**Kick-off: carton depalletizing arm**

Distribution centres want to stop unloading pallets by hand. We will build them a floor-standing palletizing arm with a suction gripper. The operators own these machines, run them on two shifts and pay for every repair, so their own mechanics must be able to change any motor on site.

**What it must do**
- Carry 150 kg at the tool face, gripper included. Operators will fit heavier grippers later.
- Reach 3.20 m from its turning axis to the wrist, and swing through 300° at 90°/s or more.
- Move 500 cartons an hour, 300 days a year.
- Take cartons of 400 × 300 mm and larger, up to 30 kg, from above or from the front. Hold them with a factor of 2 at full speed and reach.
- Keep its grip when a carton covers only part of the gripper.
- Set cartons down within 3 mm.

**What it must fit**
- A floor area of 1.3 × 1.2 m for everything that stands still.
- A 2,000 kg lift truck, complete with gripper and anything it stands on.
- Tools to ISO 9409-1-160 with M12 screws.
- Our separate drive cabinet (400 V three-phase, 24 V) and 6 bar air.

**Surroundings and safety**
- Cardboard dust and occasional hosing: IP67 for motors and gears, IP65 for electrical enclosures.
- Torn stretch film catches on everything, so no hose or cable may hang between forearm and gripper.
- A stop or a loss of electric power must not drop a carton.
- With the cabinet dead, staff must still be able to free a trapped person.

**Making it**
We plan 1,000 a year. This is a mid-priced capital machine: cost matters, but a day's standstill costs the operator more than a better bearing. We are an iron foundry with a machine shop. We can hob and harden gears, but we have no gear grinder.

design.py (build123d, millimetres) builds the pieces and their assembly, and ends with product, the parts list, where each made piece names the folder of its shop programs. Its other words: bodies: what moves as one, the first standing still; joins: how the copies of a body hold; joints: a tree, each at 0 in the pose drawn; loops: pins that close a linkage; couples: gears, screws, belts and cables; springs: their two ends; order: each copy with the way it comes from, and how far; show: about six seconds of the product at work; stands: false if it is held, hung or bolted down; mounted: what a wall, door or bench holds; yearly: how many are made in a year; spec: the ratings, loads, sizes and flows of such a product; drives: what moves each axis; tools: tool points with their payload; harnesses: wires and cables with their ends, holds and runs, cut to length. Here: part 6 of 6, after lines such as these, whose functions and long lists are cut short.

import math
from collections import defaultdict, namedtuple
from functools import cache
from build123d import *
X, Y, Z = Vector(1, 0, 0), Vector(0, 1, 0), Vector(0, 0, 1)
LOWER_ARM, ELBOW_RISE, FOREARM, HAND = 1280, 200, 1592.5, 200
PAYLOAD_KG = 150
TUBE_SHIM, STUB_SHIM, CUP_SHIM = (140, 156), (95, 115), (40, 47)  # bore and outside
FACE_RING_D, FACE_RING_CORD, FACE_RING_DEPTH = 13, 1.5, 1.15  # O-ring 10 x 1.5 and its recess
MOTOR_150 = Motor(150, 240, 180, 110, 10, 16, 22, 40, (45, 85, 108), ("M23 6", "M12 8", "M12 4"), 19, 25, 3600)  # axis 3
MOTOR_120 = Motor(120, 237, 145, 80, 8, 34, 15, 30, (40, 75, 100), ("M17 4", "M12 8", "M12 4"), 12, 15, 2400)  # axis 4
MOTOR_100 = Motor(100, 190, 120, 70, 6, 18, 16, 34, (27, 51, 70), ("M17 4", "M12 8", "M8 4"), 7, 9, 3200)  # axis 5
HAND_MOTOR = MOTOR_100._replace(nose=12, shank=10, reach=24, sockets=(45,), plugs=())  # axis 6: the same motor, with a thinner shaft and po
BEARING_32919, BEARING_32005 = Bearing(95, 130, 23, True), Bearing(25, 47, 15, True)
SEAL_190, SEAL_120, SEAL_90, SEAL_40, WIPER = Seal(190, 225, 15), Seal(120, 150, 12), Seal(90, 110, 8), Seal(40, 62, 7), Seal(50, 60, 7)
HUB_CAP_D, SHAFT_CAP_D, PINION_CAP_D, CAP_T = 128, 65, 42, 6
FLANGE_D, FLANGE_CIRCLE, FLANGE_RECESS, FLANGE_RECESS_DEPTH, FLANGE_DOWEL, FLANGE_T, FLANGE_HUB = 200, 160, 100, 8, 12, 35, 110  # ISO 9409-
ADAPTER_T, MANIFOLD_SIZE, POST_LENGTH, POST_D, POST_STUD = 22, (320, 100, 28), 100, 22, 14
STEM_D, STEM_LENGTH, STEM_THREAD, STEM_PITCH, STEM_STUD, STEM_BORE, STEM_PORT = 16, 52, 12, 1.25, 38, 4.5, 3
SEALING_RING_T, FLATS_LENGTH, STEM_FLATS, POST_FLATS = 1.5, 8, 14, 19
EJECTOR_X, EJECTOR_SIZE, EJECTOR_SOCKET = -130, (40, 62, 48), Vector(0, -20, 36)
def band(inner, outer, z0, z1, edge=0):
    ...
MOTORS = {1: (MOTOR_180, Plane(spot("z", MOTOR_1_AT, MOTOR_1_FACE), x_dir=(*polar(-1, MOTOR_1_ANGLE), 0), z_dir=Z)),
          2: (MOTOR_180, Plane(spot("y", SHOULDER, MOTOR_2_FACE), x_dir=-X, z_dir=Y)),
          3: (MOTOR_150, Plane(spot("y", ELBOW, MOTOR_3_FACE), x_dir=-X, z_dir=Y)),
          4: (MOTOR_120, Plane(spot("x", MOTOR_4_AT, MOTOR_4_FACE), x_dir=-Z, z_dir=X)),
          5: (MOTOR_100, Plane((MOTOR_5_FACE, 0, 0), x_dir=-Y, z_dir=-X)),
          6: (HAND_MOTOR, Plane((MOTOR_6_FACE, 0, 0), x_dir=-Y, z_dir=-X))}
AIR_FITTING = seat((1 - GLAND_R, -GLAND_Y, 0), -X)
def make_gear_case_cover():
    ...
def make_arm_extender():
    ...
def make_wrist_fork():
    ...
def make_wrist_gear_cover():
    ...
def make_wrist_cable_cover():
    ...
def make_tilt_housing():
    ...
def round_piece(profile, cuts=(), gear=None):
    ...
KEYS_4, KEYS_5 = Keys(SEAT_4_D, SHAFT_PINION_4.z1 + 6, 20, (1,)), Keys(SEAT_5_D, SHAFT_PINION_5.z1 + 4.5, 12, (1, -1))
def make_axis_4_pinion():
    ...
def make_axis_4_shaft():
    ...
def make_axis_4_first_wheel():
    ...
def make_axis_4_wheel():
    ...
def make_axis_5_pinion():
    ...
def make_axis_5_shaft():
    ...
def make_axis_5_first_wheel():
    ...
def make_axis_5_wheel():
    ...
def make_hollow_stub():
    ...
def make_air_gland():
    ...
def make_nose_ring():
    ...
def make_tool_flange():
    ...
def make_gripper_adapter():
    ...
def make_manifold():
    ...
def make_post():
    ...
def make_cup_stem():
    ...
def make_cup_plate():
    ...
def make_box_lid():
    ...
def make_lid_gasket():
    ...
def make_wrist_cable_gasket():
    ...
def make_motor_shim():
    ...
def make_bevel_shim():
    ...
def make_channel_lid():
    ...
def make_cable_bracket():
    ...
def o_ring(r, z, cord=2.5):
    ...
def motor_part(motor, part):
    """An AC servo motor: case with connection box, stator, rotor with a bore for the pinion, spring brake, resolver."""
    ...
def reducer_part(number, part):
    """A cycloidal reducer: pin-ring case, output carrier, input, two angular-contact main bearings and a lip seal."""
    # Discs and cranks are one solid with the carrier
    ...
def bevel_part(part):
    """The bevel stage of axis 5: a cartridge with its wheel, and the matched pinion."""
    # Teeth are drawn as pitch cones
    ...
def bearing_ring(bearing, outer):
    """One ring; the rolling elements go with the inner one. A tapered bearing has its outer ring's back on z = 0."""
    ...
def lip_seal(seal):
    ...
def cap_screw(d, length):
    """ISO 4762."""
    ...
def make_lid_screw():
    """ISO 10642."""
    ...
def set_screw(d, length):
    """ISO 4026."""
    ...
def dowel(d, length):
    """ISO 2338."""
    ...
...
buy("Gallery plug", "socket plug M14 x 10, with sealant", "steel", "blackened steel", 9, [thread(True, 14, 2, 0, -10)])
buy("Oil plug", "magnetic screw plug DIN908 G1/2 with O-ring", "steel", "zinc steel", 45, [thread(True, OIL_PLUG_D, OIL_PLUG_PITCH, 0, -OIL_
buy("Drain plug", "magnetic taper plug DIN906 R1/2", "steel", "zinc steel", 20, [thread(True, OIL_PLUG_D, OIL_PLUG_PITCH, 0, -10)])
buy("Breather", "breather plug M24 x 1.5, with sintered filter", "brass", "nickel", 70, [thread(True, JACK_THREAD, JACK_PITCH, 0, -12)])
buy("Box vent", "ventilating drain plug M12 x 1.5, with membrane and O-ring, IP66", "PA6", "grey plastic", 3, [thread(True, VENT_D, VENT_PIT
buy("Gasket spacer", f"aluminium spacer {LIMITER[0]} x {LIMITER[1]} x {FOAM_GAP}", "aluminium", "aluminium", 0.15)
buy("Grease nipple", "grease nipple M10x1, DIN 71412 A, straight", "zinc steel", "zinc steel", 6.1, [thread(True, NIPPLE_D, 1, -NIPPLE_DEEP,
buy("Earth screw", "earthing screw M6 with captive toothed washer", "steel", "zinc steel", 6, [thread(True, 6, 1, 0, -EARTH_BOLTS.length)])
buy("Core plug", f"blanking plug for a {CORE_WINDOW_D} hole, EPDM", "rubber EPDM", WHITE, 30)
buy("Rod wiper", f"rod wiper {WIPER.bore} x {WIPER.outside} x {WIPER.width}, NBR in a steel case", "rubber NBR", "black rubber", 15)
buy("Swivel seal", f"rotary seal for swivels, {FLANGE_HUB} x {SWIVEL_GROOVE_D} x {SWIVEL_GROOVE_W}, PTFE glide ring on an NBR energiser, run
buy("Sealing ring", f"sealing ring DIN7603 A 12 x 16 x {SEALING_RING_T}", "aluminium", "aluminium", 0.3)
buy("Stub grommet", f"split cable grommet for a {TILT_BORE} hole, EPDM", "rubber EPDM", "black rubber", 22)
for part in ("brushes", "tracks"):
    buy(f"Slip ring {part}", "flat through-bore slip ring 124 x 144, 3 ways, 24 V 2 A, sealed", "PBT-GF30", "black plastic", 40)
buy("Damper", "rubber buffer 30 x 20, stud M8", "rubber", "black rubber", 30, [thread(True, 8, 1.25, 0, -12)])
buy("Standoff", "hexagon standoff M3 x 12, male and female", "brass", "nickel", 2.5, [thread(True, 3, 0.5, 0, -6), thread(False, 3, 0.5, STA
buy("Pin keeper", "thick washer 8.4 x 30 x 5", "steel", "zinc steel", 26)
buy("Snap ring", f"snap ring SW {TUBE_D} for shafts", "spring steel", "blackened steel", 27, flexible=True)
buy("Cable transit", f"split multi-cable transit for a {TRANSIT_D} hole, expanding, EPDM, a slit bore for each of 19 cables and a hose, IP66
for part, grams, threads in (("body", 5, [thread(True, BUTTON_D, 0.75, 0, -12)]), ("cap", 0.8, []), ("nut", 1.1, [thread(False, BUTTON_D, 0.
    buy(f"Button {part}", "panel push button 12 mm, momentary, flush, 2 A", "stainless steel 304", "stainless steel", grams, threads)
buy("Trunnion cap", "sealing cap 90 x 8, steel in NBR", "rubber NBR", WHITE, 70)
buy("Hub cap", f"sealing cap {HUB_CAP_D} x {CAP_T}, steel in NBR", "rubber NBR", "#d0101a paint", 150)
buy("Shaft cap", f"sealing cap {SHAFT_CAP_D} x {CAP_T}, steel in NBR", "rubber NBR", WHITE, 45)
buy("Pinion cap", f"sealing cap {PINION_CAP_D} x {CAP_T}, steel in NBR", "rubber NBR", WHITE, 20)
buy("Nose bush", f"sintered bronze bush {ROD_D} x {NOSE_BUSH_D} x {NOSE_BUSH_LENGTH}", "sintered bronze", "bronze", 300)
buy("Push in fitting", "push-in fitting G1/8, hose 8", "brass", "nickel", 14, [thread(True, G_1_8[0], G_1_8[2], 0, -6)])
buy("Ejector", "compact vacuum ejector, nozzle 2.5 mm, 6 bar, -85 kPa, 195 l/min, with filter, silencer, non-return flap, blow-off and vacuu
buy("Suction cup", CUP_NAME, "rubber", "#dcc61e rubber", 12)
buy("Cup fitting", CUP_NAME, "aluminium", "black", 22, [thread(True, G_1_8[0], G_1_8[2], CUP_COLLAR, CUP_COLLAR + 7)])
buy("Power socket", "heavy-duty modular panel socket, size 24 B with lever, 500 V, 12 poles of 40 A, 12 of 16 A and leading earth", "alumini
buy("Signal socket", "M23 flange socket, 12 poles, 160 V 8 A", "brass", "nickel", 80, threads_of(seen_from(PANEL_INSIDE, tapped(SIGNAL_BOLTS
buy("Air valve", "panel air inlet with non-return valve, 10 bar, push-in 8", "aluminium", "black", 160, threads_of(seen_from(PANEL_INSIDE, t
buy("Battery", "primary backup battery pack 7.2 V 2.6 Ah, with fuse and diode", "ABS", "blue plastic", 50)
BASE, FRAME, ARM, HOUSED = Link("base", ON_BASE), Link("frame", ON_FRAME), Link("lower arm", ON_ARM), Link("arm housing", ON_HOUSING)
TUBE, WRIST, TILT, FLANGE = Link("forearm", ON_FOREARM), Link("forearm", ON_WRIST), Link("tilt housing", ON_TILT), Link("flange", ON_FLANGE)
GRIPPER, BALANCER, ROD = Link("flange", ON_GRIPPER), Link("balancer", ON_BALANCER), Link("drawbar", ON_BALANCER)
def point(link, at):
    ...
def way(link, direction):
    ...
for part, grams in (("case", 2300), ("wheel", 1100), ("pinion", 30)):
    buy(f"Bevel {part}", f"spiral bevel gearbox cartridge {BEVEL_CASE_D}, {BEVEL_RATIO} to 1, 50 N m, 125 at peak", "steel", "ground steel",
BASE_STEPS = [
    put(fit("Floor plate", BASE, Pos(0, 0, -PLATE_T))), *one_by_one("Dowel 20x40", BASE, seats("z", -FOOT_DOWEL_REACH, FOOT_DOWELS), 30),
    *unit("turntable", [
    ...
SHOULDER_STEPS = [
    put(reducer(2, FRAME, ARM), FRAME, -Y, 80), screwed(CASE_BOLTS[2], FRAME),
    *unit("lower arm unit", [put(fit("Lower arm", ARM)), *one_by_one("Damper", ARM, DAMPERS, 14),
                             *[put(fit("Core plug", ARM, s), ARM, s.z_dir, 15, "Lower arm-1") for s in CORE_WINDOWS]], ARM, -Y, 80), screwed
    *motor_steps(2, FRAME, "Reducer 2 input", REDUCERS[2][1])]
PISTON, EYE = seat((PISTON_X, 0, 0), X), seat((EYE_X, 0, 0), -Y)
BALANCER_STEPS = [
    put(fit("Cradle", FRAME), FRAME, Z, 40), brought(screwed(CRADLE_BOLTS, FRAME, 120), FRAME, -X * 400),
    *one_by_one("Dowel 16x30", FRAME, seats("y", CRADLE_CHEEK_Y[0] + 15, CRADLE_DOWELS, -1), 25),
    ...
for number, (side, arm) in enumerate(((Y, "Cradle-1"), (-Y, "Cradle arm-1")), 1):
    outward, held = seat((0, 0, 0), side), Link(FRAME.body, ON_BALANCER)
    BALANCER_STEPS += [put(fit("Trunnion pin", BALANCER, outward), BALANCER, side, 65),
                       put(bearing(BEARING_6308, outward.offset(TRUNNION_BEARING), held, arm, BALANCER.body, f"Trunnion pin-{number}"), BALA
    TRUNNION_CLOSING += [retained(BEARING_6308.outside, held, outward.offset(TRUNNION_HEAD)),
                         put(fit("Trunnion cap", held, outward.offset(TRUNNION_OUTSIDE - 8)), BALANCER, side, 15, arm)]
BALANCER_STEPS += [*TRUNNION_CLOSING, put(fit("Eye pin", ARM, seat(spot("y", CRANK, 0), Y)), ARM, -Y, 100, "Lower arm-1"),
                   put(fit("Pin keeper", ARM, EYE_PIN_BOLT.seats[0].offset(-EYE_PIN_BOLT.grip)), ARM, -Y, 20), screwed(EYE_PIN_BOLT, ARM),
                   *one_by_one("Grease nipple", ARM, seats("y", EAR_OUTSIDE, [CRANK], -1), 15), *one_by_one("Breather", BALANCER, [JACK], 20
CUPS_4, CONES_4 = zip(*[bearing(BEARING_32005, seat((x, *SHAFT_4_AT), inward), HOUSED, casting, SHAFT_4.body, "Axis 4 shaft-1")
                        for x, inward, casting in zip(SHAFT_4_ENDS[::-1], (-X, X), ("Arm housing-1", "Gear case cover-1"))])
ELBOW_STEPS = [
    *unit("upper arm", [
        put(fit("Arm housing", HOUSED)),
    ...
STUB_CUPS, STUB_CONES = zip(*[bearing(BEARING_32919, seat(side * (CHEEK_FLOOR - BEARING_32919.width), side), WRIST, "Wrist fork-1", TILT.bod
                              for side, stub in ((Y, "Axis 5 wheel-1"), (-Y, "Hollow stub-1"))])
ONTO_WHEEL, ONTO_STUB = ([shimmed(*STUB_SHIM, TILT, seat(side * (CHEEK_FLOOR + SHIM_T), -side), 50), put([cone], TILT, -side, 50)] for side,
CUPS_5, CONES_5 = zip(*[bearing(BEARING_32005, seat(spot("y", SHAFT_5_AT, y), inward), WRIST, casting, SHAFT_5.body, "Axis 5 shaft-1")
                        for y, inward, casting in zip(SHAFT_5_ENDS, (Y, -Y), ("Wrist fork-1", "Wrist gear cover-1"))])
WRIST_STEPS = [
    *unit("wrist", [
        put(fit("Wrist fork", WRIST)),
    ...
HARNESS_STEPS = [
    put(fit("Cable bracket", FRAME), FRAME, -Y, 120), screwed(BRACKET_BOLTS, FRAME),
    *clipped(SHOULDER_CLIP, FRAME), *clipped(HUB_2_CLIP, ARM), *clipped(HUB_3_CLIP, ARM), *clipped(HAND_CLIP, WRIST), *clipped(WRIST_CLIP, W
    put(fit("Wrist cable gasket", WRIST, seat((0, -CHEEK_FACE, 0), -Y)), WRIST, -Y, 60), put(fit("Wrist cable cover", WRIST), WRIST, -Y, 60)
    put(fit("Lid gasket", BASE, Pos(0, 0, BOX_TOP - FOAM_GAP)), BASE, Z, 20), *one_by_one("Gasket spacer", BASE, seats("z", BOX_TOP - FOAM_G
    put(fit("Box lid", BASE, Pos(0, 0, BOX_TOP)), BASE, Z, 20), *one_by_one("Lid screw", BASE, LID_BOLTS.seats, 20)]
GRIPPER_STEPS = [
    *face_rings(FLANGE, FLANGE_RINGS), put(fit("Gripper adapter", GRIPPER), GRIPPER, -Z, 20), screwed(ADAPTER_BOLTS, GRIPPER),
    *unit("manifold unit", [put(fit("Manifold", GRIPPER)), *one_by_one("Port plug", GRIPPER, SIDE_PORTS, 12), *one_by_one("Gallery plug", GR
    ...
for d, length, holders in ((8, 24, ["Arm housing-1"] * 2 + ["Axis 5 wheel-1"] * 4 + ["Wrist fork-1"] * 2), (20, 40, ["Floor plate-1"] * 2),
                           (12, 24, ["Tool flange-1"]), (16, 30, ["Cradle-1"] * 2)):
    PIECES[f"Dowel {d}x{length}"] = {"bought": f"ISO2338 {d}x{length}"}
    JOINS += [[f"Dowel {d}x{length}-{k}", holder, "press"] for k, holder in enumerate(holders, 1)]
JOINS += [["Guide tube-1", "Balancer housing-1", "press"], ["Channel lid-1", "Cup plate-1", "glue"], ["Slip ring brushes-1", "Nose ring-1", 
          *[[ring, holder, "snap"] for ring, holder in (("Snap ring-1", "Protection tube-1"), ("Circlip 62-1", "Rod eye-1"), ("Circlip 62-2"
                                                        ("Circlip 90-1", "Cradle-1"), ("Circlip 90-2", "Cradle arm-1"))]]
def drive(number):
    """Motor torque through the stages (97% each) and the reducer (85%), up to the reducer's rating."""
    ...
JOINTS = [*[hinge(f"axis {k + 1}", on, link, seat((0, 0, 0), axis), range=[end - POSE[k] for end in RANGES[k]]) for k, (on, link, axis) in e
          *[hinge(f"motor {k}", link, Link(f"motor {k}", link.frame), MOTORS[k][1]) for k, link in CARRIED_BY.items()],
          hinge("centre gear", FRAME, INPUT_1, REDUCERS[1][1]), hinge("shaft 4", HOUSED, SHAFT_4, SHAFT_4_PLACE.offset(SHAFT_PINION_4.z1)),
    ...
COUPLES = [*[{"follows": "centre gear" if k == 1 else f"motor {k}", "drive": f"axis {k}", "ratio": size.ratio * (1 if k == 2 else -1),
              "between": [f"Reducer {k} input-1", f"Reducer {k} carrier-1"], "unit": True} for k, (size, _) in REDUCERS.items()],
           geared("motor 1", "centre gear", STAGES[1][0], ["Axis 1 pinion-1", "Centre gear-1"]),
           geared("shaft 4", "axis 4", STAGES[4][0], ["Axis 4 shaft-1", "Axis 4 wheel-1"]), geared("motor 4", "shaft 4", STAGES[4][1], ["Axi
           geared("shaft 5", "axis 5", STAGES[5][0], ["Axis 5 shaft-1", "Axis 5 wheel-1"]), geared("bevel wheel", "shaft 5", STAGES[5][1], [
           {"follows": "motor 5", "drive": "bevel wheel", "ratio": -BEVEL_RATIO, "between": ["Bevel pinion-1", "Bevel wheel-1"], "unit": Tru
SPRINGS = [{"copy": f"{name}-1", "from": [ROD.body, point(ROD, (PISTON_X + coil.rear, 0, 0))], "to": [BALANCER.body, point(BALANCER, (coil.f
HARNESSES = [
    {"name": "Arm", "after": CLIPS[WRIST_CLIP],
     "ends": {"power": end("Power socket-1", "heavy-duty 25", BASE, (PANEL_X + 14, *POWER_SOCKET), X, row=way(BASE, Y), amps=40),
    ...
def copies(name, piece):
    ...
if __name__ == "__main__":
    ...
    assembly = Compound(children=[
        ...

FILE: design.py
        *copies("Axis 4 shaft", make_axis_4_shaft()),  # Axis 4 shaft

        *copies("Key 8x7x20", parallel_key(KEYS_4.length)),  # Key 8x7x20
        *copies("Axis 4 first wheel", make_axis_4_first_wheel()),  # Axis 4 first wheel
        *copies("Axis 4 wheel", make_axis_4_wheel()),  # Axis 4 wheel
        *copies("Shim pack 140", shim(*TUBE_SHIM)),  # Shim pack 140
        *copies("Shim pack 40", shim(*CUP_SHIM)),  # Shim pack 40
        *copies("Screw M12x45", cap_screw(12, 45)),  # Screw M12x45
        *copies("Dowel 8x24", dowel(8, 24)),  # Dowel 8x24
        *copies("Gear case cover", make_gear_case_cover()),  # Gear case cover
        *copies("Screw M8x40", cap_screw(8, 40)),  # Screw M8x40
        *copies("Shaft seal 90", lip_seal(SEAL_90)),  # Shaft seal 90
        *copies("Reducer 3 case", reducer_part(3, "case")),  # Reducer 3 case
        *copies("Reducer 3 seal", reducer_part(3, "seal")),  # Reducer 3 seal
        *copies("Reducer 3 o ring", reducer_part(3, "o-ring")),  # Reducer 3 o ring
        *copies("Reducer 3 bearing", reducer_part(3, "bearing")),  # Reducer 3 bearing
        *copies("Reducer 3 carrier", reducer_part(3, "carrier")),  # Reducer 3 carrier
        *copies("Screw M10x60", cap_screw(10, 60)),  # Screw M10x60
        *copies("Cable clip 29", p_clip(29)),  # Cable clip 29
        *copies("Cable clip 20", p_clip(20)),  # Cable clip 20
        *copies("Motor 150 case", motor_part(MOTOR_150, "case")),  # Motor 150 case
        *copies("Motor 150 stator", motor_part(MOTOR_150, "stator")),  # Motor 150 stator
        *copies("Motor 150 rotor", motor_part(MOTOR_150, "rotor")),  # Motor 150 rotor
        *copies("Motor 150 brake", motor_part(MOTOR_150, "brake")),  # Motor 150 brake
        *copies("Motor 150 resolver", motor_part(MOTOR_150, "resolver")),  # Motor 150 resolver
        *copies("Motor 150 o ring", motor_part(MOTOR_150, "o-ring")),  # Motor 150 o ring
        *copies("Reducer 3 input", reducer_part(3, "input")),  # Reducer 3 input
        *copies("Screw M10x25", cap_screw(10, 25)),  # Screw M10x25
        *copies("Motor 120 case", motor_part(MOTOR_120, "case")),  # Motor 120 case
        *copies("Motor 120 stator", motor_part(MOTOR_120, "stator")),  # Motor 120 stator
        *copies("Motor 120 rotor", motor_part(MOTOR_120, "rotor")),  # Motor 120 rotor
        *copies("Motor 120 brake", motor_part(MOTOR_120, "brake")),  # Motor 120 brake
        *copies("Motor 120 resolver", motor_part(MOTOR_120, "resolver")),  # Motor 120 resolver
        *copies("Motor 120 o ring", motor_part(MOTOR_120, "o-ring")),  # Motor 120 o ring
        *copies("Axis 4 pinion", make_axis_4_pinion()),  # Axis 4 pinion
        *copies("Arm extender", make_arm_extender()),  # Arm extender
        *copies("Screw M12x40", cap_screw(12, 40)),  # Screw M12x40
        *copies("Wrist fork", make_wrist_fork()),  # Wrist fork
        *copies("Bearing 95x130x23 outer", bearing_ring(BEARING_32919, outer=True)),  # Bearing 95x130x23 outer
        *copies("Bearing 95x130x23 inner", bearing_ring(BEARING_32919, outer=False)),  # Bearing 95x130x23 inner
        *copies("Tilt housing", make_tilt_housing()),  # Tilt housing
        *copies("O ring 10", o_ring((FACE_RING_D - FACE_RING_CORD) / 2, 0, FACE_RING_CORD)),  # O ring 10
        *copies("Reducer 6 case", reducer_part(6, "case")),  # Reducer 6 case
        *copies("Reducer 6 seal", reducer_part(6, "seal")),  # Reducer 6 seal
        *copies("Reducer 6 o ring", reducer_part(6, "o-ring")),  # Reducer 6 o ring
        *copies("Reducer 6 bearing", reducer_part(6, "bearing")),  # Reducer 6 bearing
        *copies("Reducer 6 carrier", reducer_part(6, "carrier")),  # Reducer 6 carrier
        *copies("Nose ring", make_nose_ring()),  # Nose ring
        *copies("Swivel seal", make_swivel_seal()),  # Swivel seal
        *copies("Air plug", set_screw(6, 6)),  # Air plug
        *copies("Screw M8x50", cap_screw(8, 50)),  # Screw M8x50
        *copies("Tool flange", make_tool_flange()),  # Tool flange
        *copies("Slip ring brushes", slip_ring_half()),  # Slip ring brushes
        *copies("Slip ring tracks", slip_ring_half()),  # Slip ring tracks
        *copies("Hand motor case", motor_part(HAND_MOTOR, "case")),  # Hand motor case
        *copies("Hand motor stator", motor_part(HAND_MOTOR, "stator")),  # Hand motor stator
        *copies("Hand motor rotor", motor_part(HAND_MOTOR, "rotor")),  # Hand motor rotor
        *copies("Hand motor brake", motor_part(HAND_MOTOR, "brake")),  # Hand motor brake
        *copies("Hand motor resolver", motor_part(HAND_MOTOR, "resolver")),  # Hand motor resolver
        *copies("Hand motor o ring", motor_part(HAND_MOTOR, "o-ring")),  # Hand motor o ring
        *copies("Screw M10x55", cap_screw(10, 55)),  # Screw M10x55
        *copies("Motor 100 case", motor_part(MOTOR_100, "case")),  # Motor 100 case
        *copies("Motor 100 stator", motor_part(MOTOR_100, "stator")),  # Motor 100 stator
        *copies("Motor 100 rotor", motor_part(MOTOR_100, "rotor")),  # Motor 100 rotor
        *copies("Motor 100 brake", motor_part(MOTOR_100, "brake")),  # Motor 100 brake
        *copies("Motor 100 resolver", motor_part(MOTOR_100, "resolver")),  # Motor 100 resolver
        *copies("Motor 100 o ring", motor_part(MOTOR_100, "o-ring")),  # Motor 100 o ring
        *copies("Reducer 6 input", reducer_part(6, "input")),  # Reducer 6 input
        *copies("Screw M6x20", cap_screw(6, 20)),  # Screw M6x20
        *copies("Axis 5 wheel", make_axis_5_wheel()),  # Axis 5 wheel
        *copies("Screw M10x70", cap_screw(10, 70)),  # Screw M10x70
        *copies("Hollow stub", make_hollow_stub()),  # Hollow stub
        *copies("Shim pack 95", shim(*STUB_SHIM)),  # Shim pack 95
        *copies("Stub grommet", make_stub_grommet()),  # Stub grommet
        *copies("Air gland", make_air_gland()),  # Air gland
        *copies("Push in fitting", make_push_in_fitting()),  # Push in fitting
        *copies("Screw M5x30", cap_screw(5, 30)),  # Screw M5x30
        *copies("Bevel case", bevel_part("case")),  # Bevel case
        *copies("Bevel shim", make_bevel_shim()),  # Bevel shim
        *copies("Motor shim", make_motor_shim()),  # Motor shim
        *copies("Bevel wheel", bevel_part("wheel")),  # Bevel wheel
        *copies("Screw M6x16", cap_screw(6, 16)),  # Screw M6x16
        *copies("Axis 5 pinion", make_axis_5_pinion()),  # Axis 5 pinion
        *copies("Axis 5 shaft", make_axis_5_shaft()),  # Axis 5 shaft
        *copies("Key 8x7x12", parallel_key(KEYS_5.length)),  # Key 8x7x12
        *copies("Axis 5 first wheel", make_axis_5_first_wheel()),  # Axis 5 first wheel
        *copies("Wrist gear cover", make_wrist_gear_cover()),  # Wrist gear cover
        *copies("Screw M6x25", cap_screw(6, 25)),  # Screw M6x25
        *copies("Screw M5x6", cap_screw(5, 6)),  # Screw M5x6
        *copies("Screw M5x25", cap_screw(5, 25)),  # Screw M5x25
        *copies("Hub cap", sealing_cap(HUB_CAP_D, CAP_T)),  # Hub cap
        *copies("Shaft cap", sealing_cap(SHAFT_CAP_D, CAP_T)),  # Shaft cap
        *copies("Pinion cap", sealing_cap(PINION_CAP_D, CAP_T)),  # Pinion cap
        *copies("Bevel pinion", bevel_part("pinion")),  # Bevel pinion
        *copies("Cable clip 9", p_clip(9)),  # Cable clip 9
        *copies("Cable bracket", make_cable_bracket()),  # Cable bracket
        *copies("Wrist cable gasket", make_wrist_cable_gasket()),  # Wrist cable gasket
        *copies("Wrist cable cover", make_wrist_cable_cover()),  # Wrist cable cover
        *copies("Lid gasket", make_lid_gasket()),  # Lid gasket
        *copies("Box lid", make_box_lid()),  # Box lid
        *copies("Lid screw", make_lid_screw()),  # Lid screw
        *copies("Dowel 12x24", dowel(12, 24)),  # Dowel 12x24
        *copies("Gripper adapter", make_gripper_adapter()),  # Gripper adapter
        *copies("Screw M12x25", cap_screw(12, 25)),  # Screw M12x25
        *copies("Manifold", make_manifold()),  # Manifold
        *copies("Port plug", set_screw(8, 8)),  # Port plug
        *copies("Gallery plug", set_screw(14, 10)),  # Gallery plug
        *copies("Ejector", make_ejector()),  # Ejector
        *copies("Screw M4x55", cap_screw(4, 55)),  # Screw M4x55
        *copies("Post", make_post()),  # Post
        *copies("Sealing ring", round_piece(band(STEM_THREAD / 2 + 0.1, STEM_D / 2, 0, SEALING_RING_T))),  # Sealing ring
        *copies("Cup plate", make_cup_plate()),  # Cup plate
        *copies("Channel lid", make_channel_lid()),  # Channel lid
        *copies("Cup stem", make_cup_stem()),  # Cup stem
        *copies("Stem nut", hexagon(18, 10.8, STEM_THREAD)),  # Stem nut
        *copies("Cup fitting", make_cup_fitting()),  # Cup fitting
        *copies("Suction cup", make_suction_cup()),  # Suction cup
        *copies("Post nut", make_post_nut()),  # Post nut
    ])

product = {
    "name": "Six-axis depalletizing arm, 150 kg at 3.20 m, with suction gripper",
    "yearly": 1000,
    "pieces": PIECES,
    "bodies": BODIES,
    # the faces under the frame and under the wheels of axes 4 and 5 get flange sealant
    "joins": JOINS,
    "joints": JOINTS,
    "loops": [{"between": [ROD.body, ARM.body], "at": point(ROD, EYE.origin), "axis": way(ROD, Y)}],
    "couples": COUPLES,
    "springs": SPRINGS,
    "drives": [drive(number) for number in MOTORS],  # the balancer takes up to 7,800 N m off axis 2
    # The cups hold 1,930 N: 2.2 times what a carton of 30 kg needs from above, at full speed and reach. From the front, or partly covered, heavy cartons must go slower.
    "tools": [{"on": "Tool flange-1", "at": point(FLANGE, (HAND, 0, 0)), "payload_kg": PAYLOAD_KG}],  # gripper included
    "harnesses": HARNESSES,
    "order": [*BASE_STEPS, *SHOULDER_STEPS, *BALANCER_STEPS, *ELBOW_STEPS, *WRIST_STEPS, *HARNESS_STEPS, *GRIPPER_STEPS],  # reducer 6 comes greased; the other gears get their oil last, by the plugs
    "stands": False,
    "mounted": ["Floor plate-1"],  # its eight anchors belong to the floor
    "show": [{"move": {"axis 1": 0, "axis 2": 22, "axis 3": 14, "axis 5": -36}, "seconds": 1.2},
             {"move": {"axis 1": 40, "axis 2": 30, "axis 3": -30, "axis 4": 60, "axis 5": -135}, "seconds": 1.4},
             {"move": {"axis 1": 100, "axis 2": 55, "axis 3": -40, "axis 4": 0, "axis 5": -15, "axis 6": 90}, "seconds": 1.4},
             {"move": {"axis 2": 60, "axis 3": -32, "axis 5": -28}, "seconds": 0.7},
             {"move": {"axis 2": 48, "axis 3": -48, "axis 5": 0}, "seconds": 0.7},
             {"move": {"axis 1": 0, "axis 2": 0, "axis 3": 0, "axis 6": 0}, "seconds": 1.5}],
    "spec": {"grams": 1517000,
             "ip": 67,  # gear rooms and motors; the base box has 65, and the cable ways are open
             "volts": 400, "mates": [["Tool flange-1", f"PCD {FLANGE_CIRCLE}"]],
             "flows": [{"of": "air", "bar": 6, "in": point(WRIST, AIR_FITTING.origin), "out": point(GRIPPER, (EJECTOR_X, 0, 5 - ADAPTER_T)), "bore": 2.5}]},
}
